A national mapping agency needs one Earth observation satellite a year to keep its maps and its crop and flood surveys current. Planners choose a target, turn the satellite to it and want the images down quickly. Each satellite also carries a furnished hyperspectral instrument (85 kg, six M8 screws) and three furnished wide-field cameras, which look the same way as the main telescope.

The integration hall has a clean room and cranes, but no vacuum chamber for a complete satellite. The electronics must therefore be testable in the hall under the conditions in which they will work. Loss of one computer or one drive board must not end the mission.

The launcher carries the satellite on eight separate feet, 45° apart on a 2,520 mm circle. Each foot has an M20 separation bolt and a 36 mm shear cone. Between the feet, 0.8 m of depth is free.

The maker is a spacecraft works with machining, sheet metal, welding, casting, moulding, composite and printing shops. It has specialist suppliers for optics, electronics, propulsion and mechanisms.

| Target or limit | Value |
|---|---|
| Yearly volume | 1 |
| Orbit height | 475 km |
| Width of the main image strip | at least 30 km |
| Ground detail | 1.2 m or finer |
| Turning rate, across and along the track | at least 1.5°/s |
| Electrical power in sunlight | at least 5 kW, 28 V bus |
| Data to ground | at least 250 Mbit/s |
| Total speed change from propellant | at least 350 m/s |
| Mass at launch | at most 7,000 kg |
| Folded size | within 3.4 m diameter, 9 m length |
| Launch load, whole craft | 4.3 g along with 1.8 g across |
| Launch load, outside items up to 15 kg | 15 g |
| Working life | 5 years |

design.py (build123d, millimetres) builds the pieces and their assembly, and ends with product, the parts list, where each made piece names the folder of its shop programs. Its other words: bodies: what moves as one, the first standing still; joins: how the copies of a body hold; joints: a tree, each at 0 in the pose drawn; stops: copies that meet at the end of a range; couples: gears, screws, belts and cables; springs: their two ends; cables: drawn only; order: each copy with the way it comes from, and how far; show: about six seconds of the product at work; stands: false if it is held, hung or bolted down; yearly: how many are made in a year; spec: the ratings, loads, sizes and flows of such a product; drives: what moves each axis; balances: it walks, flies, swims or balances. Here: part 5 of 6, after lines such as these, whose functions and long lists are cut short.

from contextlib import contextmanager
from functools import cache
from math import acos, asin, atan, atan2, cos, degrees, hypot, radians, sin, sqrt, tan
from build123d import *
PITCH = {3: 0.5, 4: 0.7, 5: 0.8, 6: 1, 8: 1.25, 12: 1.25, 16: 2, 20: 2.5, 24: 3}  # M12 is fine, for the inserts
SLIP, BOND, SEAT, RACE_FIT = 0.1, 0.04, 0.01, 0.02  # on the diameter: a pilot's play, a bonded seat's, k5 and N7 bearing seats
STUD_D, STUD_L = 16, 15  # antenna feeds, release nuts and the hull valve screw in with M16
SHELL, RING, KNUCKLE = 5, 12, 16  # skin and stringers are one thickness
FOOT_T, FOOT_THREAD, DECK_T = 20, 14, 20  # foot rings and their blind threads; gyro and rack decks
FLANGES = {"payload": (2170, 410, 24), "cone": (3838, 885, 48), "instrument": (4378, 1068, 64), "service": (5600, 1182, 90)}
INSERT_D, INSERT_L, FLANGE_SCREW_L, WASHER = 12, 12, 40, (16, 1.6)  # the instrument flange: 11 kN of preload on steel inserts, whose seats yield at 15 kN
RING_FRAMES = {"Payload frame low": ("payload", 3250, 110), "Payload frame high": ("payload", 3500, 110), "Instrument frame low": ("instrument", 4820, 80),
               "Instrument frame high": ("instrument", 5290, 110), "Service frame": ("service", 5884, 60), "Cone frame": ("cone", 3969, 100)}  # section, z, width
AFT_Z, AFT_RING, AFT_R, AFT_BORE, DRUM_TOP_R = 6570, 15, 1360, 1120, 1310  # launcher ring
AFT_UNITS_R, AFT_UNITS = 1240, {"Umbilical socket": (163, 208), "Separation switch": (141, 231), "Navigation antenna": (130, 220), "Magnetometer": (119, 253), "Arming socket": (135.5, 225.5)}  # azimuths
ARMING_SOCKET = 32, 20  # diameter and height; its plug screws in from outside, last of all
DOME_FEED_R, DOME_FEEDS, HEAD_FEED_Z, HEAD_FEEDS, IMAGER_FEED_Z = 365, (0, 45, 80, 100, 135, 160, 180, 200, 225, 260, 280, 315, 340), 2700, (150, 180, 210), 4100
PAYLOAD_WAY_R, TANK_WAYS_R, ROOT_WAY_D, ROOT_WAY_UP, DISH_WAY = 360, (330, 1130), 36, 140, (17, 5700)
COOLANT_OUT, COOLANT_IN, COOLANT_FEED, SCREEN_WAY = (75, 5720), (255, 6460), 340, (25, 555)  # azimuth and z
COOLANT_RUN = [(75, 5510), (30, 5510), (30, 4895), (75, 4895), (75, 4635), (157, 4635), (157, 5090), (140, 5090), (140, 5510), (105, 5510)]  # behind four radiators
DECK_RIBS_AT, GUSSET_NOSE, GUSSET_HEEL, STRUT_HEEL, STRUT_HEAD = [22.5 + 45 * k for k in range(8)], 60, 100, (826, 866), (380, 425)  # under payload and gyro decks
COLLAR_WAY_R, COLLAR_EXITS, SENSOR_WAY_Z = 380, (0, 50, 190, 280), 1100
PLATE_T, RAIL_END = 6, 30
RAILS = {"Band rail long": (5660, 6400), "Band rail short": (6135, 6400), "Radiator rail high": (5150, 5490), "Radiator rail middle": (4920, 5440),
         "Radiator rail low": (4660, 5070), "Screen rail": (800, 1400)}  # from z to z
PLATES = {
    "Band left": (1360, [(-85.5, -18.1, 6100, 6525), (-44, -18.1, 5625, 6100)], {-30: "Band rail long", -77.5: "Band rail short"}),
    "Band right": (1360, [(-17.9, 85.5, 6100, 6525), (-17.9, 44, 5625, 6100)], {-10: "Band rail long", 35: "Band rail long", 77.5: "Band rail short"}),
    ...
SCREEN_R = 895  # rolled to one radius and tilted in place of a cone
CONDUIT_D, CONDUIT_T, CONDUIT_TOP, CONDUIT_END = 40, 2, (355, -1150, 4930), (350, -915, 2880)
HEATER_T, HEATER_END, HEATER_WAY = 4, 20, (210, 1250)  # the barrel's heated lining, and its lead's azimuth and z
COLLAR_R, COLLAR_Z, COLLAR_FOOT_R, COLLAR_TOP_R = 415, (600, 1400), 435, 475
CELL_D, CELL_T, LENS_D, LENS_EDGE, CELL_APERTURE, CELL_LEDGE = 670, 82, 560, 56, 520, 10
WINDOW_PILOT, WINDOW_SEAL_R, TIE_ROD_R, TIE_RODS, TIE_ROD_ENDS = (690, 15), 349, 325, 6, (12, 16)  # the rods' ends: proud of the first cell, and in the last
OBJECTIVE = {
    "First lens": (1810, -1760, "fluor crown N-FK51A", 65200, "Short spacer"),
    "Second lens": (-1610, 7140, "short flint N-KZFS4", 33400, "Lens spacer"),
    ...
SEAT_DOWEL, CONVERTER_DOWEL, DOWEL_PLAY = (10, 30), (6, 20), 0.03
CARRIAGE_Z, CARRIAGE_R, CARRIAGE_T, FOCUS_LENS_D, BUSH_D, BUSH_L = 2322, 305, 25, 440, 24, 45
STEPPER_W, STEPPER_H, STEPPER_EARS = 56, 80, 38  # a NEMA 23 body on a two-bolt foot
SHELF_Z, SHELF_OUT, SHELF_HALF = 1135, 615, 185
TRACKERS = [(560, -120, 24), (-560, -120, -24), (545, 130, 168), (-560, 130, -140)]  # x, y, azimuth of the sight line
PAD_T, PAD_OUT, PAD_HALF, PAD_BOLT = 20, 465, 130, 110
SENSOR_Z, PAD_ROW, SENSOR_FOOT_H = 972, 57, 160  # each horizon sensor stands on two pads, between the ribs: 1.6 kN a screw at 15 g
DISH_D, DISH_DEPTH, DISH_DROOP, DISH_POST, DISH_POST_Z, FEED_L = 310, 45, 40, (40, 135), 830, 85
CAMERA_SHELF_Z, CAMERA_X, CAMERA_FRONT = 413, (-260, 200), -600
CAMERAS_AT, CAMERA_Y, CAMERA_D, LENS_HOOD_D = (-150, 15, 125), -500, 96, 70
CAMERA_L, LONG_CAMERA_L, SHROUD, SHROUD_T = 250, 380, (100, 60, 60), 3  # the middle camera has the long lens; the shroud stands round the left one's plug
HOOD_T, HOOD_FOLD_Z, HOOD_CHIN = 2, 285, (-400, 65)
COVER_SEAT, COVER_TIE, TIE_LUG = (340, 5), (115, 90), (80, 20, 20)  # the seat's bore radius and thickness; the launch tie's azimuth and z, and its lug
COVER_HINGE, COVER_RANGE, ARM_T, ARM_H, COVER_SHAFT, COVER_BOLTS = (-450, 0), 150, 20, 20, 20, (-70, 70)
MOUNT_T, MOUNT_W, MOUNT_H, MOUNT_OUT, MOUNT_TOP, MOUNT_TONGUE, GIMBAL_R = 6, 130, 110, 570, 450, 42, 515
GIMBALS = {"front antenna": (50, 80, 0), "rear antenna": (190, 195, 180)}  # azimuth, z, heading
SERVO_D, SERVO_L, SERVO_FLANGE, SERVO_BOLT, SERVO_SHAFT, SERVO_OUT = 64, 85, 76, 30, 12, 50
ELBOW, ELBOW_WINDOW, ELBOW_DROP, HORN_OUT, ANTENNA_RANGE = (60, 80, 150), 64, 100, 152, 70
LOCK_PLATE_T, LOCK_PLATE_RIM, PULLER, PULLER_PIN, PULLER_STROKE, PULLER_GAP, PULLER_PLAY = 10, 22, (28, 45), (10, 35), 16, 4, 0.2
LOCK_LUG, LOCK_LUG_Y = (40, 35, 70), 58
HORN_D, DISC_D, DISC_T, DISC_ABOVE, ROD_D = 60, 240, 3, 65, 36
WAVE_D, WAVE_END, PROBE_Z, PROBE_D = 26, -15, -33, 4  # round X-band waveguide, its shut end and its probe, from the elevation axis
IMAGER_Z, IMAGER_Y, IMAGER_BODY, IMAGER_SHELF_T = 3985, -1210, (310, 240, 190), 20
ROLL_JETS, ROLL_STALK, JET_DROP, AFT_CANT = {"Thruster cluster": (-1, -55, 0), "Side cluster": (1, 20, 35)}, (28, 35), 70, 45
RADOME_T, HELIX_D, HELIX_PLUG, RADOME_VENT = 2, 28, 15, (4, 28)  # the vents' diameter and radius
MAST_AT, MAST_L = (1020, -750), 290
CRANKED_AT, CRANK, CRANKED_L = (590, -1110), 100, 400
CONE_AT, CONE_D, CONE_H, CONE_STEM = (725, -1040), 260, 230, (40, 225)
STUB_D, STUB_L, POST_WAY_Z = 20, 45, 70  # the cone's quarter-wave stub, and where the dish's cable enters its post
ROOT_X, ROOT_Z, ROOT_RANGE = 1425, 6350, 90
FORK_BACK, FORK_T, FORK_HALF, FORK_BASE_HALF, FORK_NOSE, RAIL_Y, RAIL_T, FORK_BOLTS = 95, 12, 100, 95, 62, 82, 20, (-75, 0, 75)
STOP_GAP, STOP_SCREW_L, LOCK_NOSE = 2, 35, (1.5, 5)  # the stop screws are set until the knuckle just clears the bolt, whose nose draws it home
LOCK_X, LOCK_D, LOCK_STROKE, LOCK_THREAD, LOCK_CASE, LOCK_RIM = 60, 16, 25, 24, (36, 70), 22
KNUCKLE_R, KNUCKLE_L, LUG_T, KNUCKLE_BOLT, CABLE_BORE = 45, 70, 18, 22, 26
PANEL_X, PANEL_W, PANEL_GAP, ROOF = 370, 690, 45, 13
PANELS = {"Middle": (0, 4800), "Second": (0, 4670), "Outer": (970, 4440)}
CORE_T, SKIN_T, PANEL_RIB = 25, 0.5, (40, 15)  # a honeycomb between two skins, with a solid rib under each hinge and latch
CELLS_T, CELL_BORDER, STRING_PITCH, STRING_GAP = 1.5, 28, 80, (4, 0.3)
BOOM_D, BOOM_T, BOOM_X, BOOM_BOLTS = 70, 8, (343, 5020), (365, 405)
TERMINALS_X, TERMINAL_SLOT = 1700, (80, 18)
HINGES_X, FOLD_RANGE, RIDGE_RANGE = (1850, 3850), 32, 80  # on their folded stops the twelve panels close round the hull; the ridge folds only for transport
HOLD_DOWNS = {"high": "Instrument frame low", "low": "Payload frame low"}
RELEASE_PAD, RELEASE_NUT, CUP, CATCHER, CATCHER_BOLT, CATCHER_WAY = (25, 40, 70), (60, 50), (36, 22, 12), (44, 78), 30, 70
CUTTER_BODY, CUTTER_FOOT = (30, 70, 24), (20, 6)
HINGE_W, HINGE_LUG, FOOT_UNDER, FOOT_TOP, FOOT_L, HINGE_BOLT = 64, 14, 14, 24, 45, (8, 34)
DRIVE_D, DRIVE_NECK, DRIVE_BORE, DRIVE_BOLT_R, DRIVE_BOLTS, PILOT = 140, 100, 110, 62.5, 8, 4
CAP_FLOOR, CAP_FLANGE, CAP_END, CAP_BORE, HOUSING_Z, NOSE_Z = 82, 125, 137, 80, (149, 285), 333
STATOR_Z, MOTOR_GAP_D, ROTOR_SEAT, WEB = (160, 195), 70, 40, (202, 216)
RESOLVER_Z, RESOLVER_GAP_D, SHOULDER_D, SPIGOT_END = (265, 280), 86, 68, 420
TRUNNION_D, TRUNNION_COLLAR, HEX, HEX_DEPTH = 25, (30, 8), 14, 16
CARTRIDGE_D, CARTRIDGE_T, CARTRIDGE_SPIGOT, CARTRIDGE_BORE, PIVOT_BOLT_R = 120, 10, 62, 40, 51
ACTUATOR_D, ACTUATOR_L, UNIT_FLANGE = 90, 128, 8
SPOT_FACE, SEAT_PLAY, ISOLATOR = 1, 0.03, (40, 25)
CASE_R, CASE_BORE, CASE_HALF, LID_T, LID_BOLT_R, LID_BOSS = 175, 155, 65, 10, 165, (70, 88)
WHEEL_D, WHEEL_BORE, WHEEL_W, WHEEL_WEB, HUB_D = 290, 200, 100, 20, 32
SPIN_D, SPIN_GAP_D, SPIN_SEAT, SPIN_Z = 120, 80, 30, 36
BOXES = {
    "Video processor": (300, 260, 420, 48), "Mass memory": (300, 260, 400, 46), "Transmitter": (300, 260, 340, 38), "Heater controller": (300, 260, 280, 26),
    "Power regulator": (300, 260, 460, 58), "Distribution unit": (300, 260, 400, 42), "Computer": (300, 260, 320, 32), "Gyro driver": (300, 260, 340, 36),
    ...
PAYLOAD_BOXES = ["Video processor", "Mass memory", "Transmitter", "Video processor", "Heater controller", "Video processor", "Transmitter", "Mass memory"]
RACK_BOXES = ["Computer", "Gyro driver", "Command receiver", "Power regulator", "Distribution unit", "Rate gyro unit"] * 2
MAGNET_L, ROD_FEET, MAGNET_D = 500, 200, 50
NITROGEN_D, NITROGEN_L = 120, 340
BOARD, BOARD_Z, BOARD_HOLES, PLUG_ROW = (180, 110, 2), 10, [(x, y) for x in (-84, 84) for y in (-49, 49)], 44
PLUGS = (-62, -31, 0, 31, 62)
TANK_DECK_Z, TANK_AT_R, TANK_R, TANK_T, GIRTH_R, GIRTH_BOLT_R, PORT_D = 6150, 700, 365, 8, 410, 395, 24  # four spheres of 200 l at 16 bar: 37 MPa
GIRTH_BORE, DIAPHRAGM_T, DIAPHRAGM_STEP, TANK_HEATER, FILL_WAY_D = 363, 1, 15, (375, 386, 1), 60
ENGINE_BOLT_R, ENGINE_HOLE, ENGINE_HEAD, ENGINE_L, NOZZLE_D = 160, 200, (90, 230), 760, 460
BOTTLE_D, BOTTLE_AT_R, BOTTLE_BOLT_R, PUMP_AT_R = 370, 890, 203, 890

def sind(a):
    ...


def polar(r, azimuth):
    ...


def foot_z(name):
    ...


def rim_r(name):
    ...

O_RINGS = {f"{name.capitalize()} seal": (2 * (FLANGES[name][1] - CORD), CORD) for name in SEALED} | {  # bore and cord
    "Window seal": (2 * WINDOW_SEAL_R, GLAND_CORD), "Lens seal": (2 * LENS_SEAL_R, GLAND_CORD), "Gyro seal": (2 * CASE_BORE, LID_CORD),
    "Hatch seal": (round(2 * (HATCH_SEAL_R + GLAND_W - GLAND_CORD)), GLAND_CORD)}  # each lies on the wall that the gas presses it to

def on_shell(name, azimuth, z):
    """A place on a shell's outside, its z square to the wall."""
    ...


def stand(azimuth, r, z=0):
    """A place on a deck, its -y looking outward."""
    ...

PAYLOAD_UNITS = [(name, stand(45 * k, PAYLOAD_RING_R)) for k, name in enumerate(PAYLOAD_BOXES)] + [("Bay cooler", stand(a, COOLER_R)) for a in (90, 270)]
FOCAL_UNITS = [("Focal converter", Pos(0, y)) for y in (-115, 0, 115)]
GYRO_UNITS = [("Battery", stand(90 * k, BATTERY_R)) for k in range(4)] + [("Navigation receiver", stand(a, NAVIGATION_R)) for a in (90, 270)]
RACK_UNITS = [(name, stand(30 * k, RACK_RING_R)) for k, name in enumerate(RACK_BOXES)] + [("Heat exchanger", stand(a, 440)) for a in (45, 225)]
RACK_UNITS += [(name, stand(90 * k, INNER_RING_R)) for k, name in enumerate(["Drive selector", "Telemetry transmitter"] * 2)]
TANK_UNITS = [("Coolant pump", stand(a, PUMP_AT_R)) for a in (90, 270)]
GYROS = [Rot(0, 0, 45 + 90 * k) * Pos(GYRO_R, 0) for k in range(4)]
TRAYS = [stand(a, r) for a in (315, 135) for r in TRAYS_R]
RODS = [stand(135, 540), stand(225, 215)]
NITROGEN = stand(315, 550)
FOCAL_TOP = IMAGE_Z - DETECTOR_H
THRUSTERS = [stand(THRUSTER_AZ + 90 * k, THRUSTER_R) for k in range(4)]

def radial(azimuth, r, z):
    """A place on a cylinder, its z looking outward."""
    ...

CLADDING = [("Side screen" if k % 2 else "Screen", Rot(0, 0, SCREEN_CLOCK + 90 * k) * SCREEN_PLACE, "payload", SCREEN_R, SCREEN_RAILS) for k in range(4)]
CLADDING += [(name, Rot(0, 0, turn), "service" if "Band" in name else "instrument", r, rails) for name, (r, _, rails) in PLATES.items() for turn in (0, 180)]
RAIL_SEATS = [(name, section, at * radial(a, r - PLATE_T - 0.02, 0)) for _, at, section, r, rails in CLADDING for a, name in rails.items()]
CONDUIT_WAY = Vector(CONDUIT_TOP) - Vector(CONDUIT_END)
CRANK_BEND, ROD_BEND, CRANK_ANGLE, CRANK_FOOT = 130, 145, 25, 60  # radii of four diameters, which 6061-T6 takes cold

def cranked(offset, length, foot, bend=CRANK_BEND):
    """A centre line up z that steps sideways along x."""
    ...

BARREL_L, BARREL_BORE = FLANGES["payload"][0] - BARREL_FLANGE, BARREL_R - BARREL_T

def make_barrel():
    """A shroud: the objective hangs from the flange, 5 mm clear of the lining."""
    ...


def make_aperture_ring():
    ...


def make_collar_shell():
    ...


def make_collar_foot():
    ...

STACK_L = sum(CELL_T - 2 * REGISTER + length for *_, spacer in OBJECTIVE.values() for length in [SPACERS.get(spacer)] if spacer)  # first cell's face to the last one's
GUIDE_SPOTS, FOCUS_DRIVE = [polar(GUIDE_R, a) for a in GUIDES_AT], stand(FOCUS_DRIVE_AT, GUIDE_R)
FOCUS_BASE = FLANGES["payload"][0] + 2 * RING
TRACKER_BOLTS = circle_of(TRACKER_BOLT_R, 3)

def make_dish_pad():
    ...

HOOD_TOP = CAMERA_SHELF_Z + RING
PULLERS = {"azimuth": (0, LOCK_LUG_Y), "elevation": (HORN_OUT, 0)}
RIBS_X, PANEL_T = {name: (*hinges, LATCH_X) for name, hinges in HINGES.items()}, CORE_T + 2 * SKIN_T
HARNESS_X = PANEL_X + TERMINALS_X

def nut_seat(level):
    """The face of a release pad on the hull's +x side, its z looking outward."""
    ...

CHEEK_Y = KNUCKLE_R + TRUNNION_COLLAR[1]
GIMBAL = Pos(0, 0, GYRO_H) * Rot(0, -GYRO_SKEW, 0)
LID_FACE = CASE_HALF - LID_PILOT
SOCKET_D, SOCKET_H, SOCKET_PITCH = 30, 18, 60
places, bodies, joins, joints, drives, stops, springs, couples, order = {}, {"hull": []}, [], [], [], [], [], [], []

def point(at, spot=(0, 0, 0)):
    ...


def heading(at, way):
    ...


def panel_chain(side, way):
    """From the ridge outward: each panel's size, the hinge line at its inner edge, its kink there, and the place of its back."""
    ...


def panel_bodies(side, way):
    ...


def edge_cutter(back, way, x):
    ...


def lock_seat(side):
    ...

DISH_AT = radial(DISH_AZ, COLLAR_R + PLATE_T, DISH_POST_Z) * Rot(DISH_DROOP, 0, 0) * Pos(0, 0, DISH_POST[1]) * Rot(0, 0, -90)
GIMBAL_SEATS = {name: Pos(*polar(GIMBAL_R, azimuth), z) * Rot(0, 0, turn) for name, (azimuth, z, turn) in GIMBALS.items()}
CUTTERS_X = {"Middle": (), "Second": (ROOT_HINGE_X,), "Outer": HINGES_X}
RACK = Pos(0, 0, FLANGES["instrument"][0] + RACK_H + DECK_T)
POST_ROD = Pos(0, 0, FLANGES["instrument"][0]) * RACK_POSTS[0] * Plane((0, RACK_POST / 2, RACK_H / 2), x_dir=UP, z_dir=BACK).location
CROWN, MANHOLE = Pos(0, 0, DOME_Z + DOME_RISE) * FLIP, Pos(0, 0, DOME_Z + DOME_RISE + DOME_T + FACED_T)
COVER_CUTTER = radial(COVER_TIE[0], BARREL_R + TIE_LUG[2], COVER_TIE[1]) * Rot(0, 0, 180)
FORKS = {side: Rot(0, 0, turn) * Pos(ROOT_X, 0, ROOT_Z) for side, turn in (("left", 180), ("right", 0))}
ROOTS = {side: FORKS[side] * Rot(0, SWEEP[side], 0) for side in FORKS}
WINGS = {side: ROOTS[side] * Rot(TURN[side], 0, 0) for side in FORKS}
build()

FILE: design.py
# ======== Harness, feed lines and coolant loop. Their clips and lacing are left out

LOOM, POWER, PIPE = (5, "white plastic"), (14, "#b5651d plastic"), (8, "stainless steel")
CORE, BRANCH, THIN, COAX = (8.5, POWER[1]), (8, POWER[1]), (2.5, LOOM[1]), (3.6, "copper")
BEND = 4  # radius, in diameters
DECK_Z = {"payload": FLANGES["cone"][0], "focal": FOCAL_TOP, "gyro": FLANGES["instrument"][0], "rack": RACK.position.Z, "tank": TANK_DECK_Z + RING}
BELOW_GYROS, BELOW_RACK, ABOVE_RACK, ABOVE_DOME = DECK_Z["gyro"] - 50, DECK_Z["rack"] - 60, DECK_Z["rack"] + 590, MANHOLE.position.Z + 75
UNITS = {}
for deck_name, units in (("payload", PAYLOAD_UNITS), ("focal", FOCAL_UNITS), ("gyro", GYRO_UNITS), ("rack", RACK_UNITS), ("tank", TANK_UNITS)):
    for unit_name, place in units:
        UNITS.setdefault(unit_name, []).append(Pos(0, 0, DECK_Z[deck_name] + BOXES[unit_name][2] + SOCKET_H) * place)
cables, lanes = [], [Vector(x, y) for x in range(-126, 127, 18) for y in range(-126, 127, 18) if 50 < hypot(x, y) < 130]


def spot(at, x=0, y=0, z=0):
    return (at * Pos(x, y, z)).position


def around(azimuth, r, z):
    return Vector(*polar(r, azimuth), z)


def at_level(p, z):
    return Vector(p.X, p.Y, z)


def cable(kind, *way, body="hull"):
    """Through corners, which are rounded; a body's name among them holds for those that follow."""
    corners = []
    for item in way:
        if isinstance(item, str):
            body = item
        else:
            corners.append((body, item))
    legs = [b - a for (_, a), (_, b) in zip(corners, corners[1:])]
    through = [(*corners[0], legs[0])]
    for (body, at), u, v in zip(corners[1:], legs, legs[1:]):
        turn = radians(u.get_angle(v))
        cut = min(kind[0] * max(1, BEND * tan(turn / 2)), (0.95 if u is legs[0] else 0.48) * u.length, 0.48 * v.length)
        through += [(body, at - u.normalized() * cut, u), (body, at + v.normalized() * cut, v)] if turn > 0.001 else [(body, at, u)]
    through.append((*corners[-1], legs[-1]))
    cables.append({"d": kind[0], "finish": kind[1], "through": [[body, point(Pos(at)), heading(Location(), leg)] for body, at, leg in through]})


def socket(name, index, number):
    return spot(UNITS[name][index], number * SOCKET_PITCH)


def board_plug(index, number, row=1):
    return spot(RACK * TRAYS[index], PLUGS[number], row * PLUG_ROW, BOARD_Z + BOARD[2])


def motor_plug(index, number):
    """Where a channel leaves the selector of a pair of boards."""
    return socket("Drive selector", index, number - 2)


def jumper(kind, a, b):
    z = max(a.Z, b.Z) + 9 * kind[0] if a.Z < DECK_Z["rack"] else ABOVE_RACK
    cable(kind, a, at_level(a, z), at_level(b, z), b)


def hatchway(start, toward, z):
    """From a socket on the rack down a free lane of the hatches, and across."""
    lane = min(lanes, key=lambda p: (p - at_level(toward, 0)).length)
    lanes.remove(lane)
    return [start, at_level(start, ABOVE_RACK), at_level(lane, ABOVE_RACK), at_level(lane, z), at_level(toward, z)]


def inboard(start, z):
    """From above a payload unit to within the deck's struts."""
    return [at_level(at_level(start, 0).normalized() * (STRUT_HEAD[0] - 100), z)]


def abreast(k):
    """The kth of seven places in a feed-through; the collar's wider holes have an eighth."""
    return Pos(*polar(6, 60 * k) if k < 7 else polar(11, 30)) if k else Location()


def through_dome(start, azimuth, k=0):
    at = spot(stand(azimuth, DOME_FEED_R) * abreast(k))
    return [start, at_level(start, ABOVE_RACK), at_level(at, ABOVE_RACK), at_level(at, ABOVE_DOME + 6 * k)]


def round_to(a, b, r, z, pitch=25):
    """Corners along a circle from azimuth a to b."""
    count = max(1, round(abs(b - a) / pitch))
    return [around(a + (b - a) * k / count, r, z) for k in range(1, count + 1)]


def to_collar(azimuth, k):
    """Past the barrel's flange, down the neck and into the collar."""
    lane = spot(stand(azimuth, COLLAR_WAY_R) * abreast(k))
    past = spot(stand(azimuth, rim_r("payload") + 25) * abreast(k))
    return [at_level(past, FOCUS_BASE + 80), at_level(past, BARREL_L - 30), at_level(lane, BARREL_L - 130), at_level(lane, COLLAR_Z[1] - 60 - 8 * k)]


def from_collar(azimuth, exit_azimuth, k):
    """Round inside the collar and out through its foot."""
    lane = spot(stand(exit_azimuth, COLLAR_WAY_R) * abreast(k))
    return [*round_to(azimuth, exit_azimuth, COLLAR_WAY_R + 5, COLLAR_Z[1] - 60 - 8 * k)[:-1], at_level(lane, COLLAR_Z[1] - 60 - 8 * k), at_level(lane, COLLAR_Z[0] - 35)]


def to_head(start, azimuth, k):
    """From a socket down through the payload deck, the shell and the collar's top."""
    drop = spot(stand(180, PAYLOAD_WAY_R), (azimuth - 180) * 0.8) + spot(abreast(k))
    feed = on_shell("payload", azimuth, HEAD_FEED_Z) * abreast(k)
    down = hatchway(start, drop, BELOW_GYROS) if start.Z > DECK_Z["rack"] else [start, at_level(start, BELOW_GYROS), *inboard(start, BELOW_GYROS), at_level(drop, BELOW_GYROS)]
    return [*down, at_level(drop, HEAD_FEED_Z + 400), spot(feed, z=-90), spot(feed, z=70), *to_collar(azimuth, k)]


def wire_rack():
    for units, names in ((RACK_UNITS, RACK_BOXES), (PAYLOAD_UNITS, PAYLOAD_BOXES)):  # ring mains, each with its data bus
        ring_main = [(name, names[:k].count(name)) for k, name in enumerate(names)]
        for a, b in zip(ring_main, ring_main[1:] + ring_main[:1]):
            jumper(POWER if units is RACK_UNITS else BRANCH, socket(*a, 2), socket(*b, -2))
    for n in range(2):
        jumper(LOOM, socket("Rate gyro unit", n, 0), socket("Heat exchanger", 1 - n, 0))
        for board, source in ((2 * n, n), (2 * n + 1, 1 - n)):  # the standby hangs on the other computer and the other distribution unit
            jumper(LOOM, socket("Distribution unit", 1 - source, 1), board_plug(board, 0, -1))
            jumper(LOOM, socket("Computer", source, -1), board_plug(board, 2, -1))
            for k in range(len(PLUGS)):
                jumper(LOOM, board_plug(board, k), motor_plug(n, k))
        jumper(LOOM, socket("Distribution unit", n, 1), motor_plug(n, 2))
        jumper(LOOM, socket("Distribution unit", n, 0), socket("Telemetry transmitter", n, 2))
        jumper(LOOM, socket("Computer", n, -1), socket("Telemetry transmitter", n, -2))
        jumper(COAX, socket("Command receiver", n, 0), socket("Telemetry transmitter", n, -1))
        receiver = socket("Navigation receiver", n, 2)
        cable(LOOM, *hatchway(socket("Computer", n, -1), receiver, BELOW_RACK), receiver)
        fan, supply = socket("Bay cooler", n, 0), socket("Heater controller", 0, 1 - 2 * n)
        cable(LOOM, supply, at_level(supply, BELOW_GYROS), *inboard(supply, BELOW_GYROS), *inboard(fan, BELOW_GYROS), at_level(fan, BELOW_GYROS), fan)
        jumper(LOOM, socket("Gyro driver", n, 0), spot(RACK * RODS[1 - n], z=MAGNET_D + 4))
        feed = socket("Heater controller", 0, n)
        cable(POWER, *hatchway(socket("Distribution unit", n, -1), feed, BELOW_GYROS - 30), feed)
    jumper(LOOM, socket("Distribution unit", 1, 1), spot(RACK * NITROGEN, z=NITROGEN_D + 4))
    coil = spot(POST_ROD, z=MAGNET_D + 4)
    cable(LOOM, *hatchway(socket("Gyro driver", 0, 0), spot(POST_ROD, z=120), BELOW_RACK), spot(POST_ROD, z=120), coil)
    for k in range(4):
        terminal = socket("Battery", k, 2)
        cable(POWER, *hatchway(socket("Power regulator", k // 2, k % 2 - 1), terminal, BELOW_RACK + 20), terminal)
    for k in range(3):
        jumper(LOOM, socket("Video processor", k, -1), socket("Focal converter", k, 0))


def wire_gyros():
    unit_face = CASE_R + TRUNNION_COLLAR[1] + FORK_T + CARTRIDGE_T
    for k, place in enumerate(GYROS):
        at, driver = Pos(0, 0, DECK_Z["gyro"] + ISOLATOR[1]) * place * GIMBAL, socket("Gyro driver", k // 2, 1 - 2 * (k % 2))
        for x, d in ((unit_face + 50, ACTUATOR_D), (-unit_face - 25, 70)):
            cable(LOOM, *hatchway(driver, spot(at, x, 0, 130), BELOW_RACK), spot(at, x, 0, 130), spot(at, x, 0, d / 2))
        gap, over = (CASE_BORE + WHEEL_D / 2) / 2, (LID_FACE + WHEEL_W / 2) / 2
        for y in (-2, 2):  # phases and Hall sensors, bonded to the case
            cable(THIN, spot(at, CARTRIDGE_T + HEX_DEPTH - unit_face, y), spot(at, -gap, y), spot(at, -gap, y, over), spot(at, -SPIN_D / 2, y, over), body=f"gyro {k + 1} gimbal")


def wire_head():
    stepper = spot(Pos(0, 0, FOCUS_BASE) * FOCUS_DRIVE, 0, -STEPPER_W / 2, STEPPER_H - 15)
    drop = around(180, PAYLOAD_WAY_R + 25, 0)
    cable(LOOM, *hatchway(motor_plug(1, 4), drop, BELOW_GYROS), at_level(drop, stepper.Z), stepper)
    feed = on_shell("cone", 0, IMAGER_FEED_Z)
    start = socket("Video processor", 0, 0)
    cable(LOOM, start, at_level(start, BELOW_GYROS), at_level(spot(feed, z=-120), BELOW_GYROS), spot(feed, z=-120), spot(feed, z=60), Vector(0, IMAGER_Y + IMAGER_BODY[1] / 2, spot(feed, z=60).Z))
    right, far, left = HEAD_FEEDS
    for k, x in enumerate(CAMERAS_AT):
        cable(LOOM, *to_head(socket("Video processor", k, 1), far, k + 4), *from_collar(far, COLLAR_EXITS[0], k), Vector(x, CAMERA_Y, HOOD_TOP + SHROUD[2] + 25), Vector(x, CAMERA_Y, CAMERA_SHELF_Z))
    for n, (feed, side) in enumerate(((right, 90), (left, 270))):
        ends = [Vector(x, y, SHELF_Z + RING) for x, y, _ in TRACKERS if x * sind(side) > 0] + [around(side, PAD_OUT + 30, SENSOR_Z + 75)]
        for k, end in enumerate(ends):
            lane = radial(side, COLLAR_WAY_R, SENSOR_WAY_Z) * Pos(*polar(5, 120 * k))
            cable(LOOM, *to_head(socket("Computer", n, k % 2), feed, k), *round_to(feed, side, COLLAR_WAY_R, COLLAR_Z[1] - 100)[:-1], at_level(spot(lane), COLLAR_Z[1] - 150), spot(lane),
                  *[spot(lane, z=75)] * (k < 2), at_level(end, spot(lane).Z), end)
    motor = Vector(COVER_HINGE[0] + 30, -RING - 50, 410)
    cable(LOOM, *to_head(motor_plug(0, 4), left, 3), *from_collar(left, COLLAR_EXITS[3], 0), at_level(motor, motor.Z + 60), motor)
    azimuth, z = HEATER_WAY
    cable(LOOM, *to_head(socket("Heater controller", 0, -1), left, 5)[:-1], at_level(spot(stand(left, COLLAR_WAY_R) * abreast(5)), z + 60), around(azimuth, COLLAR_WAY_R, z), around(azimuth, BARREL_BORE, z))
    knife = spot(COVER_CUTTER, 0, -CUTTER_BODY[1], CUTTER_BODY[2] / 2)
    cable(LOOM, *to_head(socket("Distribution unit", 0, 1), left, 4), *from_collar(left, COLLAR_EXITS[2], 3), *round_to(COLLAR_EXITS[2], COVER_TIE[0], COLLAR_WAY_R, COLLAR_Z[0] - 35), at_level(knife, knife.Z + 60), knife)
    for n, ((name, (azimuth, z, _)), feed, first) in enumerate(zip(GIMBALS.items(), (right, far), (3, 0))):
        seat, over = GIMBAL_SEATS[name], z + LOCK_PLATE_T + MOUNT_H
        for k, start in enumerate((motor_plug(n, 2), motor_plug(n, 3), socket("Transmitter", n, 0))):
            end = spot(stand(azimuth, GIMBAL_R, z) * abreast(2 * k + 1))
            cable(LOOM, *to_head(start, feed, first + k), *from_collar(feed, COLLAR_EXITS[1 + n], k), spot(stand(azimuth, COLLAR_WAY_R, over) * abreast(k)), at_level(end, z + 60), end)
        reach, over_plate, under_plate = PULLER[0] / 2, LOCK_PLATE_T + MOUNT_T + 8, -8  # along mount and plate to the pin pullers, one after the other
        cable(LOOM, *to_head(socket("Distribution unit", n, 1), feed, first + 3), *from_collar(feed, COLLAR_EXITS[1 + n], 5),
              *(spot(stand(azimuth, r, height), 25) for r, height in ((COLLAR_WAY_R, over), (GIMBAL_R - 60, z + over_plate), (MOUNT_OUT + 20, z + over_plate))),
              spot(seat, 100, -70, over_plate), spot(seat, HORN_OUT, -45, under_plate), spot(seat, HORN_OUT, -reach, under_plate))
        cable(LOOM, *(spot(seat, x, y, under_plate) for x, y in ((HORN_OUT - reach, 0), (HORN_OUT - 50, 0), (50, LOCK_LUG_Y), (reach, LOCK_LUG_Y))))
        elbow = seat * Pos(0, 0, -SERVO_L - 2)  # on from the first actuator's slip ring and rotary joint
        cable(LOOM, spot(elbow, z=2 - SERVO_OUT), spot(elbow, z=-ELBOW_WINDOW - 2), spot(elbow, 0, ELBOW[1], -ELBOW_WINDOW - 2), spot(elbow, ELBOW[0], ELBOW[1], -ELBOW_DROP),
              spot(elbow, ELBOW[0], SERVO_D / 2, -ELBOW_DROP), body=f"{name} elbow")
        hub, loop = elbow * Pos(HORN_OUT, 0, -ELBOW_DROP), HORN_D / 2 + 20  # from the second rotary joint to the waveguide, where its core is the probe
        cable(COAX, spot(hub, ELBOW[0] / 2 + SERVO_L + SERVO_OUT - HORN_OUT), spot(hub, loop), spot(hub, loop, 0, PROBE_Z), spot(hub, WAVE_D / 2, 0, PROBE_Z), body=name)


def under_ring(azimuth, at, k):
    """Up through the tank deck, round inside the longerons, and out to a spot under the launcher ring."""
    r, z, bearing = TANK_WAYS_R[1] - 10, AFT_Z - 150 - 6 * k, degrees(atan2(at[0], -at[1])) % 360
    return [*(spot(stand(azimuth, r, height), 6 * k - 21) for height in (ABOVE_DOME + 6 * k, z)), *round_to(azimuth, bearing, r, z, 15), Vector(*at, AFT_Z - 60)]


def wire_aft_units():
    sources = {"Umbilical socket": ("Distribution unit", -1), "Separation switch": ("Distribution unit", 0), "Magnetometer": ("Computer", 0), "Navigation antenna": ("Navigation receiver", -2),
               "Arming socket": ("Distribution unit", 1)}
    for k, (name, (source, number)) in enumerate(sources.items()):
        for n, azimuth in enumerate(AFT_UNITS[name]):
            start, at = socket(source, n, number), polar(AFT_UNITS_R, azimuth)
            way = through_dome(start, 180 + 20 * n, k)
            if start.Z < DECK_Z["rack"]:
                way = [start, *hatchway(way[-1], start, BELOW_RACK)[::-1]]
            cable(LOOM, *way, *under_ring(180, at, k + 5 * (1 - n)), Vector(*at, AFT_Z))

def wire_aerials():
    risers = [(MAST_AT, [(0, MAST_L - HELIX_PLUG)]), (CRANKED_AT, cranked(CRANK, CRANKED_L - HELIX_PLUG, CRANK_FOOT)[1:]), (CONE_AT, [(0, CONE_STEM[1] + CONE_H + HOOD_T - STUD_L)])]
    for k, ((x, y), line) in enumerate(risers):
        cable(LOOM, *through_dome(socket("Telemetry transmitter", k // 2, k % 2), 0, k), *under_ring(0, (x, y), k + 3), *(Vector(x - step, y, AFT_Z + AFT_RING + z) for step, z, *_ in line))
    way, feed = on_shell("service", *DISH_WAY), HEAD_FEEDS[0]
    screen, up = CLADDING[0][1] * radial(SCREEN_WAY[0], SCREEN_R, SCREEN_WAY[1]), CONDUIT_WAY.normalized() * 60
    cable(LOOM, *through_dome(socket("Telemetry transmitter", 1, 1), 0, 3), around(0, 800, ABOVE_DOME), spot(way, z=-60), spot(way, z=30), around(DISH_WAY[0], rim_r("service") + 9, foot_z("service") + 45),
          around(DISH_WAY[0], rim_r("service") + 9, foot_z("service") - 60), Vector(CONDUIT_TOP) + up, Vector(CONDUIT_END) - up, spot(screen, z=30), spot(screen, z=-50),
          *round_to(SCREEN_WAY[0], feed, 560, HEAD_FEED_Z - 300), *to_collar(feed, 7), *from_collar(feed, COLLAR_EXITS[0], 4), around(0, COLLAR_FOOT_R + 10, COLLAR_Z[0] - 35),
          around(0, COLLAR_FOOT_R + 10, DISH_POST_Z - 130), spot(DISH_AT, 0, -60, -POST_WAY_Z - 3), spot(DISH_AT, 0, 0, -POST_WAY_Z - 3), spot(DISH_AT, z=HOOD_T - STUD_L))


def wire_propulsion():
    inner, outer = TANK_WAYS_R
    centre, engine = DECK_Z["tank"] + RING / 2, DECK_Z["tank"] - ENGINE_HEAD[1] + 25
    top, bottom = centre + TANK_R + TANK_T, centre - TANK_R - TANK_T
    for k in range(4):
        a, tank, start = 90 * k, 90 * k + 45, socket("Distribution unit", k // 2, 0)

        def rise(r, z, x=0):
            return [spot(stand(a, r, level), x) for level in (ABOVE_DOME + 30, z)]
        cluster = Pos(0, 0, AFT_Z + AFT_RING) * THRUSTERS[k]
        cable(LOOM, *through_dome(start, tank, 0), around(a, inner, ABOVE_DOME + 30), *rise(outer, AFT_Z - 110, 20), spot(cluster, 0, 7, -60), spot(cluster, 0, 7))
        cable(LOOM, *through_dome(start, tank, 1), around(tank, DOME_FEED_R + 85, ABOVE_DOME - 10), around(tank, TANK_AT_R - 90, bottom - 15), around(tank, TANK_AT_R - 14, bottom - 15))
        cable(LOOM, *through_dome(start, tank, 2), *rise(inner, top + 15, 20), around(tank, TANK_AT_R - 60, top + 15), around(tank, TANK_AT_R - 14, top + 15))
        if k % 2:
            pump = socket("Coolant pump", k // 2, 0)
            cable(LOOM, *through_dome(start, tank, 3), *rise(inner, pump.Z + 50, -20), at_level(pump, pump.Z + 50), pump)
        else:
            cable(LOOM, *through_dome(start, tank, 3), around(tank, DOME_FEED_R, engine + 15), around(tank, ENGINE_HEAD[0], engine + 15))
        heater = around(tank, TANK_AT_R - sum(TANK_HEATER[:2]) / 2, DECK_Z["tank"] + RING + TANK_HEATER[2])
        cable(LOOM, *through_dome(start, tank, 4), *rise(inner, heater.Z + 70), at_level(heater, heater.Z + 70), heater)  # it feeds the pipes' heater tape too
        for way in (-1, 1):  # fuel from one side, oxidiser from the other
            valve = stand(a + 45 * way, TANK_AT_R, top + 15)
            cable(PIPE, spot(valve, -14 * way), spot(valve, -120 * way), around(a + 10 * way, outer, AFT_Z - 50), spot(cluster, 5 * way, -3, -70), spot(cluster, 5 * way, -3))
        valve = stand(tank, TANK_AT_R, top + 15)
        cable(PIPE, spot(valve, 0, -14), spot(valve, 0, -90), spot(valve, 150, -90), around(a + 90, inner + 25, top + 15), around(a + 90, inner + 25, engine), around(a + 90, ENGINE_HEAD[0], engine))
        side, way = 180 * ((k + 1) // 2), 1 - 2 * (k % 2)
        bottle, valve = stand(side, BOTTLE_AT_R, DECK_Z["tank"] + BOTTLE_D + 20), stand(tank, TANK_AT_R, bottom - 15)
        cable(PIPE, spot(bottle, 15 * way), spot(bottle, 80 * way), *(spot(stand(side, outer + 20, z), 12 * way) for z in (bottle.position.Z, bottom - 15)), spot(valve, -250 * way), spot(valve, -14 * way))


def wire_coolant(n):
    """Half of the loop: pump, bay cooler, heat exchanger, the backs of four radiators and of the band, and on to the other pump."""
    turn, plate, band = 180 * n, PLATES["Radiator side"][0] - PLATE_T - 5, AFT_R - PLATE_T - 5  # 1 mm of thermal filler lies between
    down, rise = (stand(COOLANT_FEED + turn, DOME_FEED_R) * Pos(x, 0) for x in (-5, 5))
    outlet, inlet, hot, cold = socket("Coolant pump", n, -2), socket("Coolant pump", 1 - n, -1), socket("Heat exchanger", n, 2), socket("Heat exchanger", n, -2)
    bay_in, bay_out = socket("Bay cooler", n, -1), socket("Bay cooler", n, 1)
    way = around(90 + turn, TANK_WAYS_R[0] - 25, outlet.Z + 70)
    cable(PIPE, outlet, at_level(outlet, way.Z), way, at_level(way, ABOVE_DOME + 40), *hatchway(spot(down, z=ABOVE_DOME + 40), bay_in, BELOW_GYROS), bay_in)
    cable(PIPE, *hatchway(cold, bay_out, BELOW_GYROS), bay_out)
    (a0, z0), *run, (a2, z2) = ((a + turn, z) for a, z in (COOLANT_OUT, *COOLANT_RUN, COOLANT_IN))
    leave, enter, a1 = on_shell("service", a0, z0), on_shell("service", a2, z2), run[-1][0]
    cable(PIPE, hot, at_level(hot, ABOVE_RACK), spot(rise, z=ABOVE_RACK), spot(rise, z=ABOVE_DOME + 10), around(a0 + 8, 400, ABOVE_DOME + 10), around(a0 + 8, 950, ABOVE_DOME), spot(leave, z=-90),
          spot(leave, z=36), *(p for (a, _), (b, z) in zip([run[0], *run], run) for p in round_to(a, b, plate, z, 8)), around(a1, plate, foot_z("service") + FOOT_T), around(a1, band - 30, z2 - 120),
          around(a1, band, z2), *round_to(a1, a2, band, z2, 8)[:-1], spot(enter, z=45), spot(enter, z=-90), at_level(inlet, z2 + 10), inlet)


def wire_releases(n):
    """Out of the drum beside the coolant pipe, and down the hull to the two release nuts."""
    turn = 180 - 180 * n
    azimuth = COOLANT_OUT[0] + turn
    leave = on_shell("service", azimuth, COOLANT_OUT[1]) * Pos(9, 0)
    high, low = (Rot(0, 0, turn) * nut_seat(level) * Pos(0, 0, RELEASE_NUT[1] / 2) for level in HOLD_DOWNS)

    def past(name):
        return [around(azimuth + 5, rim_r(name) + 7, foot_z(name) + z) for z in (FOOT_T + 25, -60)]
    cable(LOOM, *through_dome(socket("Distribution unit", 1 - n, 1), turn + 80, 5), around(azimuth + 9, 950, ABOVE_DOME + 30), spot(leave, z=-90), spot(leave, z=30), *past("service"),
          spot(high, -120, -120), spot(high, 0, -70), spot(high, 0, -RELEASE_NUT[0] / 2))
    cable(LOOM, spot(high, RELEASE_NUT[0] / 2), spot(high, 80), *past("instrument"), *past("cone"), spot(low, -100), spot(low, -RELEASE_NUT[0] / 2))


def wire_wing(side, n):
    fork, root, wing, boom, azimuth = FORKS[side], ROOTS[side], WINGS[side], f"{side} boom", 270 - 180 * n
    inside = TANK_WAYS_R[1] - ROOT_X

    def to_root(start, feed, k, y, z):
        return [*through_dome(start, azimuth + feed, k), at_level(spot(fork, inside, y), ABOVE_DOME + 6 * k), spot(fork, inside, y, z)]
    for k, (y, d, length) in enumerate(((-1, ACTUATOR_D, 50), (1, 76, 14))):
        end = spot(fork, 0, y * (CHEEK_Y + FORK_T + CARTRIDGE_T + length), d / 2)
        cable(LOOM, *to_root(motor_plug(n, 0), -10, k, 6 * y, ROOT_WAY_UP), spot(fork, 0, 6 * y, ROOT_WAY_UP), at_level(end, ROOT_Z + ROOT_WAY_UP), end)
    for k, (y, z) in enumerate(((-12, STATOR_Z), (12, RESOLVER_Z))):
        x = z[0] - LOOM[0] / 2 - SLIP
        cable(LOOM, *to_root(motor_plug(n, 1), -10, k + 2, y, 0), spot(fork, -KNUCKLE_R, y), f"{side} root", spot(root, 10, y, 30), spot(root, 40, y, DRIVE_D / 2 + 30), spot(root, x, 0, DRIVE_D / 2 + 30),
              spot(root, x, 0, DRIVE_BORE / 2 - 6))
    backs = {way: [back for *_, back in panel_chain(side, way)] for way in (-1, 1)}

    def terminal(back, x):
        return [spot(back, TERMINALS_X + x, 0, -FOOT_TOP - 20), spot(back, TERMINALS_X + x, 0, PANEL_T)]
    bolt = lock_seat(side) * Pos(0, 0, LOCK_CASE[1])
    cable(LOOM, *to_root(socket("Distribution unit", 1 - n, 1), -10, 4, 0, ROOT_WAY_UP), spot(fork, 30, 0, ROOT_WAY_UP), at_level(spot(bolt, z=40), ROOT_Z + ROOT_WAY_UP), spot(bolt, z=40), spot(bolt))
    for kind, source, y, z in ((CORE, "Power regulator", -4.5, 0), (CORE, "Power regulator", 4.5, 0), (THIN, "Distribution unit", 0, 7)):  # plus, minus and the tie cutters' line
        start, lane = socket(source, 1 - n, 1), spot(stand(azimuth + 10, DOME_FEED_R), y, z)
        cable(kind, start, at_level(start, ABOVE_RACK), at_level(lane, ABOVE_RACK), at_level(lane, ABOVE_DOME), at_level(spot(fork, inside, y), ABOVE_DOME), spot(fork, inside, y, z),
              spot(fork, -KNUCKLE_R - 15, y, z), f"{side} root", spot(root, KNUCKLE_L, y, z), spot(root, CAP_FLOOR + 20, y, z), boom, spot(wing, SPIGOT_END, y, z),
              spot(wing, HARNESS_X + 3, y, z), spot(wing, HARNESS_X + 3, y, -125), spot(backs[-1][0], TERMINALS_X, y, -140), spot(backs[-1][0], TERMINALS_X, y, PANEL_T))
    for way in (-1, 1):
        names = panel_bodies(side, way)
        for k, (size, line, kink, back) in enumerate(panel_chain(side, way)):
            if names[k] != names[k + 1]:
                x = 25 if k else -25
                before = terminal(backs[way][k - 1], x)[::-1] if k else [*terminal(backs[-1][0], x)[::-1], spot(wing, HARNESS_X + x, 0, -BOOM_D / 2 - 15)]
                cable(BRANCH, *before, spot(line, TERMINALS_X + x, -way * 40, -10), names[k + 1], spot(line * Rot(way * kink, 0, 0), TERMINALS_X + x, way * 40, -10), *terminal(back, -25), body=names[k])
            for x in CUTTERS_X[size]:
                knife = edge_cutter(back, way, x) * Pos(0, -CUTTER_BODY[1], CUTTER_BODY[2] / 2)
                cable(THIN, *terminal(back, 25)[::-1], spot(knife, 0, -80), spot(knife), body=names[k + 1])


# Rails: each wing gives 36 V, 85 A over 2 x 25 mm2 to a power regulator; the two charge the four batteries and hold the bus at 28 V, 120 A.
# The ring mains carry the bus and its data pair to every unit. Each drive board draws 9.6 A at most, has a fuse for each motor, and makes its own 5 V, 0.2 A, and from it three current-limited 3.3 V rails.
# Each working board has a cold standby; a selector's latching relays hand all five channels to the one that the distribution unit has switched on.
# Pairs 1 (left, front) and 2 (right, rear), each plug with its resolver or two switches: plug 1 root fold and root resolver, plug 2 wing stepper and wing
# resolver (1.4 A a winding), plugs 3 and 4 antenna azimuth and elevation (0.5 A), plug 5 lens cover (pair 1) or focus (pair 2) (1 A).
# No drive has a brake: the roots hold by their lock bolts, the cover by its worm, the antennas at launch by their pins, the others by holding current. The wings turn edge-on for an engine burn.
# Gyro drivers: gimbal actuators, spin motors (5 A, through the slip rings) and magnetic rods. Computers: star trackers, horizon sensors, magnetometers and navigation receivers.
# Video processors: focal converters, wide cameras and imager. Heater controller: the barrel's lining and its thermistors (6 A), and the bay coolers' fans (1.5 A each).
# Transmitters: the steered antennas. Telemetry transmitters (2 A): the four fixed aerials, which they share with the command receivers through their diplexers.
# Distribution units: umbilicals, valves, engine, thrusters, pumps, fans, nitrogen bottle, tank and pipe heaters (2 A), selectors, root locks and pin pullers (0.5 A), and, behind an
# arming plug each on the launcher ring and the separation switches, the tie cutters (1 A; their line runs on in the panels' jumpers) and the release nuts (4 A).
# Safe mode is the stop: the antennas park, then the cover shuts and the wings turn sunward; then the distribution units shut the valves and cut the drive boards and the payload.
# Command and telemetry stay on.
def wire():
    wire_rack()
    wire_gyros()
    wire_head()
    wire_aerials()
    wire_aft_units()
    wire_propulsion()
    for n, side in enumerate(FORKS):
        wire_coolant(n)
        wire_releases(n)
        wire_wing(side, n)


wire()

# ======== The product

SHEET, BAR, STRONG, STAINLESS, STEEL = "aluminium 5052-H32", "aluminium 6061-T6", "aluminium 7075-T6", "stainless steel 303", "alloy steel 42CrMo4"
WHITE, GREY, BLACK, SILVER = "#f1f1ec paint", "#96999a paint", "#141414 paint", "aluminium"
MADE = [
    (SHEET, SILVER, "Barrel, Strut pad, Mount pad, Aperture ring, Hoop, Camera shelf, Camera cheek, Camera hood, Lens cover, Tank half, Girth ring, Tank deck, Upper deck web, Lower deck web, Rack deck, "
                    "Dome, Feed plate, Hatch, Deck gusset, Deck strut, Gyro cradle, Drive lid, Tie lug, Earth lug, Imager web, Cartridge shim"),
    (SHEET, GREY, "Barrel flange, Payload foot, Cone foot, Instrument foot, Service foot, Payload shell, Cone shell, Instrument shell, Service shell, Payload deck, Gyro deck, "
                  "Payload shim, Cone shim, Instrument shim, Service shim, Top ring, Launcher ring, Aft cover, Conduit stay short, Conduit stay long, Imager gusset, " + ", ".join(RING_FRAMES | RAILS)),
    (SHEET, WHITE, "Collar shell, Collar foot, Collar top, Rib small, Rib middle, Rib large, Strut foot, Dish pad, Dish, Sensor pad, Cover web, Antenna mount, Antenna disc, "
                   "Band left, Band right, Band doubler, Radiator upper, Radiator lower, Radiator stepped, Radiator side, Screen, Side screen, Cone antenna, Fork base, Fork cheek, "
                   "Lock cheek, Lock plate, Cone rib, Cone floor, Boom cap, Middle skin, Second skin, Outer skin"),
    (SHEET, BLACK, "Baffle, Lens retainer, Light tube, Tracker shelf left, Tracker shelf right, Imager shelf, Window retainer"),
    (BAR, WHITE, "Strut, Dish post, Cover arm, Antenna elbow, Horn, Rod hub, Antenna rod, Mast, Cranked mast, Cone stem, Conduit, Conduit band, Conduit sleeve, "
                 "Fork rail left, Fork rail right, Boom, Boom saddle, Latch bracket, Root stop, High boom leg, Low boom leg, Short snubber, Long snubber, Root snubber, Root spar, Lock lug, Screen stud"),
    (BAR, GREY, "High release pad, Low release pad, Release fitting, Longeron"),
    (BAR, BLACK, "Lens cell, Window cell, Short spacer, Lens spacer, Long spacer, Focus carriage, Focal plate, Tracker hood, Imager hood"),
    (BAR, SILVER, "Cable guard, Rack post, Gyro lid, Drive tray, Panel rib, Plug shroud"),
    ("aluminium 1050-H14", SILVER, "Diaphragm"),
    (STRONG, SILVER, "Gyro case"),
    (STRONG, BLACK, "Focus plate"),
    (STRONG, WHITE, "Hinge half, Kinked hinge half, Ridge hinge half, Knuckle, Drive cap, Motor shield, Drive housing, Drive nose, Bearing cartridge"),
    (STAINLESS, "stainless steel", "Trunnion, Rotor shaft, Output shaft, Preload ring, Bearing spacer, Focal shim"),
    (STEEL, "blackened steel", "Flywheel, Flywheel shaft, Stop collar"),
    (STEEL, "dark grey paint", "Hinge pin, Floating hinge pin"),
    ("stainless spring steel 301", "stainless steel", "Hinge spring, Kinked hinge spring"),
    ("silicone", "grey rubber", "Cover seat"),
    ("hardened shaft steel", "steel", "Guide rod"),
    ("PA12", WHITE, "Radome"),
    ("PS", "white plastic", "Long horn"),
    ("FR4", "green", "Drive board"),
]


def bought(name, grams, finish, material="aluminium", **more):
    return {"bought": name, "grams": grams, "finish": finish, "material": material, **more}


def thread(d, spots, z0, z1, male=False):
    return [{"male": male, "d": d, "pitch": PITCH[d], "from": [x, y, z0], "to": [x, y, z1]} for x, y in spots]


REDUCER, STEPPER = "strain wave reducer size 32, 160:1, component set, flanges drilled to order", "frameless stepper motor 110 x 35, 28 V 1.4 A, 2.2 N m running, 2.8 N m holding"
ACTUATOR, SPIN = "rotary actuator 28 V 1.4 A, stepper and 100:1 gear, 70 N m", "frameless brushless motor 120 x 25 with Hall sensors, 28 V 5 A, 0.2 N m"
SERVO = "antenna actuator 28 V 0.5 A, stepper, 100:1 gear, 10 N m, resolver, slip ring and rotary joint"
WORM = "stepper motor with self-locking worm gear, 28 V 1 A, 25 N m, with two end switches"
LINEAR, RESOLVER = "foot-mounted stepper linear actuator, 56 frame, 28 V 1 A, 500 N, with two end switches", "frameless resolver 110 x 15 with zero mark"
LATCH = "rotary deployment damper with self-locking end latch, 100 N m, latch angle set at fitting"
LOCK = "motor-driven lock bolt 16 x 25, 28 V 0.5 A, 200 N, 12 kN in shear, self-locking, with end switches"
PIN_PULLER = "motor-driven pin puller 10 x 16, 28 V 0.5 A, 300 N, 4 kN in shear, self-locking, with end switches"
STUD = thread(STUD_D, [(0, 0)], 0, -STUD_L, male=True)
RATINGS = {"Battery": "200 Ah, with fuse, cell protection and thermistors", "Power regulator": "3 kW, with charge control", "Distribution unit": "120 A, outputs fused and switched",
           "Heat exchanger": "1 kW gas to liquid, with fan", "Coolant pump": "4 l/min, with accumulator", "Transmitter": "X band, 300 Mbit/s, fused", "Focal converter": "320 mm detector line, fused",
           "Bay cooler": "600 W gas to liquid, with fan", "Drive selector": "five channels of latching changeover relays, 2 A", "Telemetry transmitter": "S band, 10 W, with diplexer and aerial switch, fused",
           "Navigation receiver": "GLONASS and GPS, fused"}
pieces = {name: {"folder": name.lower().replace(" ", "_"), "material": material, "finish": finish} for material, finish, names in MADE for name in names.split(", ")}
pieces |= {name: {"bought": f"ISO4762 {name.split()[1]}", "finish": "stainless steel"} for name in places if name.startswith("Screw")}
pieces |= {name: {"bought": f"ISO2338 {d}x{length}"} for name, (d, length) in (("Seat dowel", SEAT_DOWEL), ("Converter dowel", CONVERTER_DOWEL))}
pieces |= {name: bought(f"cluster of four bipropellant thrusters, one for roll on the {side}, two canted and one axial, with valves and heater", 16000, "#cfcac2 paint")
           for name, side in zip(ROLL_JETS, ("left", "right"))}
pieces |= {f"Bearing {size} {part}": {"bought": f"BEARING {size}"} for size in ("6005", "6204") for part in ("inner", "outer")}
pieces |= {name: bought(f"{name.lower()}, space qualified, 28 V, {RATINGS.get(name, 'fused')}", 1000 * kg, "#b9a77a paint") for name, (*_, kg) in BOXES.items()}
pieces |= {name: bought(f"lens {LENS_D}, {glass}, coated, ground to order", grams, "clear", "glass") for name, (_, _, glass, grams, _) in OBJECTIVE.items()}
pieces |= {name: {"bought": f"ORING {bore}x{cord}"} for name, (bore, cord) in O_RINGS.items()}
pieces |= {f"{size} cells": bought(f"gallium arsenide solar cell blanket {x1 - x0 - 2 * CELL_BORDER} x {PANEL_W - 2 * CELL_BORDER}, 36 V", x1 - x0, "#55409a paint", "glass")
           for size, (x0, x1) in PANELS.items()}
pieces |= {f"{size} core": bought(f"vented aluminium honeycomb {CORE_T} mm, 50 kg/m3, cut to {x1 - x0} x {PANEL_W}", round(50e-6 * CORE_T * PANEL_W * (x1 - x0)), "aluminium")
           for size, (x0, x1) in PANELS.items()}
pieces |= {
    "Nut": {"bought": "ISO4032 M8"},
    "Tie rod": bought(f"threaded rod M8 x {STACK_L + sum(TIE_ROD_ENDS)}, A4-80", 500, "stainless steel", "stainless steel", threads=thread(8, [(0, 0)], 0, STACK_L + sum(TIE_ROD_ENDS), male=True)),
    "Lens bedding": bought("low-outgassing silicone potting compound", 750, "grey rubber", "silicone"),
    "Focus bedding": bought("low-outgassing silicone potting compound", 140, "grey rubber", "silicone"),
    "Window bedding": bought("low-outgassing silicone potting compound", 12, "grey rubber", "silicone"),
    "Flange screw": bought(f"socket cap screw M8 x {FLANGE_SCREW_L}, A4-80, with captive washer", 25, "stainless steel", "stainless steel", threads=thread(8, [(0, 0)], 0, WASHER[1] - FLANGE_SCREW_L, male=True)),
    "Thread insert": bought("key-locking thread insert M8 in M12 x 1.25, 12 long", 5, "stainless steel", "stainless steel",
                            threads=thread(INSERT_D, [(0, 0)], 0, INSERT_L, male=True) + thread(8, [(0, 0)], 0, INSERT_L)),
    "Stop screw": {"bought": f"ISO4026 M8x{STOP_SCREW_L}", "finish": "stainless steel"},
    "Pin puller": bought(PIN_PULLER, 140, WHITE, "steel", threads=thread(STUD_D, [(0, 0)], 0, -LOCK_PLATE_T, male=True)),
    "Puller pin": bought(PIN_PULLER, 20, "steel", "steel"),
    "Umbilical socket": bought("lanyard-release umbilical socket, 37 ways, 28 V 20 A, M16", 300, "aluminium", threads=STUD),
    "Separation switch": bought("sealed twin reed switch, 28 V 0.5 A, held open by the adapter's magnet, M16", 60, "aluminium", threads=STUD),
    "Navigation antenna": bought("GLONASS and GPS patch antenna under a radome, M16, coaxial socket in the stud", 250, WHITE, threads=STUD),
    "Magnetometer": bought("three-axis fluxgate magnetometer, 28 V 1 W, M16", 350, WHITE, threads=STUD),
    "Arming socket": bought("arming socket for a screwed plug, 28 V 20 A, M16", 60, "aluminium", threads=STUD + thread(STUD_D, [(0, 0)], ARMING_SOCKET[1], ARMING_SOCKET[1] - STUD_L)),
    "Arming plug": bought("arming plug, 28 V 20 A, with self-locking M16 thread", 40, "#b3261e paint", threads=STUD),
    "Purge port": bought("purge valve with sealing cap, weld-in, aluminium body", 50, BLACK),
    "Guide bush": bought("preloaded linear ball bush for a 16 shaft, 24 x 100, flanged", 190, "steel", "steel"),
    "Steady bush": bought("preloaded linear ball bush for a 16 shaft, 24 x 45, flanged", 100, "steel", "steel"),
    "Barrel heater": bought("film heater 28 V 160 W in twelve zones with thermistors and thermal cut-outs, on 20 layers of insulation", 4500, BLACK, "PET"),
    "Tank heater": bought("film heater 28 V 25 W with thermostat and thermal fuse", 45, "copper", "PET"),
    "Nitrogen bottle": bought("nitrogen bottle 3 l, 350 bar, with 1 bar regulator, 28 V latching valve and pressure sensor", 4500, "titanium", "titanium"),
    "Hull valve": bought("fill, test and 1.2 bar relief valve, M16, with face seal", 150, "stainless steel", "stainless steel", threads=STUD),
    "Release nut": bought("low-shock separation nut M12 with shear cup, 20 kN, 28 V 4 A, two initiators", 550, "titanium", "titanium", threads=STUD),
    "Bolt catcher": bought("bolt catcher with shear cone and spring-retracted M12 separation bolt", 450, "titanium", "titanium"),
    "Tie cutter": bought("thermal knife 28 V 1 A with tensioner and 2 kN aramid cord", 110, "aluminium"),
    "Buffer": bought("silicone buffer 24, for a 16 bore", 8, "grey rubber", "silicone"),
    "Root lock": bought(LOCK, 300, WHITE, "steel", threads=thread(LOCK_THREAD, [(0, 0)], 0, -FORK_T, male=True)),
    "Root lock bolt": bought(LOCK, 95, "steel", "steel"),
    "Wave spring": bought("crest-to-crest wave spring 46.5 x 41, 6 free, 300 N at 3", 6, "steel", "steel"),
    "Gyro isolator": bought("fail-safe silicone isolator in steel cups, 40 x 25, M8, 300 N/mm", 110, "steel", "steel", threads=thread(8, [(0, 0)], 0, -12, male=True) + thread(8, [(0, 0)], ISOLATOR[1], ISOLATOR[1] - 16)),
    "Collar vent": bought("brass vent plug with dust filter, for a 16 hole", 140, "brass", "brass"),
    "Pinch off tube": bought("copper pinch-off tube 6 x 1", 5, "copper", "copper"),
    "Cone feed": bought("S-band quarter-wave stub under a radome, M16, coaxial socket in the stud", 60, WHITE, threads=STUD),
    "Dish feed": bought("S-band backfire helix feed under a radome, M16, coaxial socket in the stud", 90, WHITE, threads=STUD),
    "Bearing 6806 inner": bought("deep groove ball bearing 6806, 30 x 42 x 7", 10, "steel", "steel"),
    "Bearing 6806 outer": bought("deep groove ball bearing 6806, 30 x 42 x 7", 16, "steel", "steel"),
    "Set screw": {"bought": "ISO4026 M6x16"},
    "Clip": {"bought": "DIN6799 8"},
    "Shaft circlip": bought("circlip DIN 471 25 x 1.2", 2, "steel", "spring steel", flexible=True),
    "Bore circlip": bought("circlip DIN 472 47 x 1.75", 8, "steel", "spring steel", flexible=True),
    "Grommet": bought("silicone grommet for a 36 hole in 5 mm sheet", 5, "grey rubber", "silicone"),
    "Bearing 7012 inner": bought("angular contact ball bearing 7012, 60 x 95 x 18", 170, "steel", "steel"),
    "Bearing 7012 outer": bought("angular contact ball bearing 7012, 60 x 95 x 18", 240, "steel", "steel"),
    "Circular spline": bought(REDUCER, 500, "steel", "steel"),
    "Flexspline": bought(REDUCER, 250, "steel", "steel"),
    "Wave generator": bought(REDUCER, 300, "steel", "steel"),
    "Wing stator": bought(STEPPER, 1200, "copper", "steel"),
    "Wing rotor": bought(STEPPER, 650, "steel", "steel"),
    "Resolver stator": bought(RESOLVER, 400, "copper", "steel"),
    "Resolver rotor": bought(RESOLVER, 220, "steel", "steel"),
    "Spin stator": bought(SPIN, 950, "copper", "steel"),
    "Spin rotor": bought(SPIN, 650, "steel", "steel"),
    "Gimbal actuator": bought(ACTUATOR, 3400, "#c9ccc8 paint"),
    "Gimbal output": bought(ACTUATOR, 115, "steel", "steel"),
    "Root actuator": bought(f"{ACTUATOR}, with no-back", 3600, "#c9ccc8 paint"),
    "Root output": bought(f"{ACTUATOR}, with no-back", 115, "steel", "steel"),
    "Latch case": bought(LATCH, 300, WHITE),
    "Latch arm": bought(LATCH, 250, "titanium", "titanium"),
    "Slip ring": bought("slip ring capsule, 12 ways 5 A, with hermetic shaft and gimbal resolver", 700, "aluminium"),
    "Slip ring rotor": bought("slip ring capsule, 12 ways 5 A, with hermetic shaft and gimbal resolver", 120, "steel", "steel"),
    "Root resolver": bought("housed resolver with zero mark", 500, "#c9ccc8 paint"),
    "Root resolver shaft": bought("housed resolver with zero mark", 120, "steel", "steel"),
    "Antenna servo": bought(SERVO, 1000, WHITE),
    "Servo shaft": bought(SERVO, 70, "steel", "steel"),
    "Cover gearmotor": bought(WORM, 7500, WHITE),
    "Cover shaft": bought(WORM, 200, "steel", "steel"),
    "Focus stepper": bought(LINEAR, 1200, BLACK, "steel"),
    "Focus plunger": bought(LINEAR, 90, "steel", "steel", threads=thread(6, [(0, 0)], 0, -14)),
    "Focus lens": bought(f"lens {FOCUS_LENS_D}, fluor crown N-FK51A, coated, ground to order", 16300, "clear", "glass"),
    "Helix": bought("printed quadrifilar helix antenna 28 x 100, tuned under its radome, coaxial socket", 80, "copper", "FR4"),
    "Tracker window": bought("coated silica window 130 x 8", 230, "#3438b0 paint", "glass"),
    "Star tracker": bought("star tracker head, 28 V 10 W", 4500, BLACK, threads=thread(6, TRACKER_BOLTS, 0, 14)),
    "Horizon sensor": bought("infrared horizon sensor, 28 V 15 W", 14000, BLACK),
    "Horizon scanner": bought("scanning infrared horizon sensor, 28 V 12 W", 6000, BLACK),
    "Wide camera": bought("wide-swath camera head, 28 V 20 W", 3500, BLACK),
    "Long camera": bought("wide-swath camera head with a 200 mm lens, 28 V 20 W", 4500, BLACK),
    "Imager": bought("hyperspectral imager, 96 bands, 0.4 to 1.1 um, 28 V 120 W", 85000, BLACK),
    "Magnetic rod": bought("magnetic torque rod, 28 V 10 W", 6000, "copper", "steel"),
    "Feed through": bought("hermetic feed-through with plugs or self-sealing couplings on both sides, weld-in, aluminium body", 60, "aluminium"),
    "Tank valve": bought("latching valve 28 V with fill port and check valve, weld-in, aluminium body", 120, "aluminium"),
    "Main engine": bought("bipropellant rocket engine, 3 kN, with valves", 58000, "stainless steel", "stainless steel"),
    "Gas bottle": bought("titanium helium bottle 24 l, 350 bar, with 16 bar regulator and relief valve", 21000, "titanium", "titanium"),
}
WRAPPED = {f"{side} panel {n} fold": FOLD_RANGE + ROOF * (n in (2, 5)) for side in FORKS for n in (1, 2, 5, 6)}
PINNED = {f"{name} {axis} lock": PULLER_STROKE for name in GIMBALS for axis in PULLERS}


def copies(name, piece):
    return [place * piece for place in places[name]]


if __name__ == "__main__":
    assembly = Compound(children=[
        *copies("Barrel", make_barrel()),  # Barrel
        *copies("Aperture ring", make_aperture_ring()),  # Aperture ring
        *copies("Collar foot", make_collar_foot()),  # Collar foot
        *copies("Collar shell", make_collar_shell()),  # Collar shell
        *copies("Dish pad", make_dish_pad()),  # Dish pad
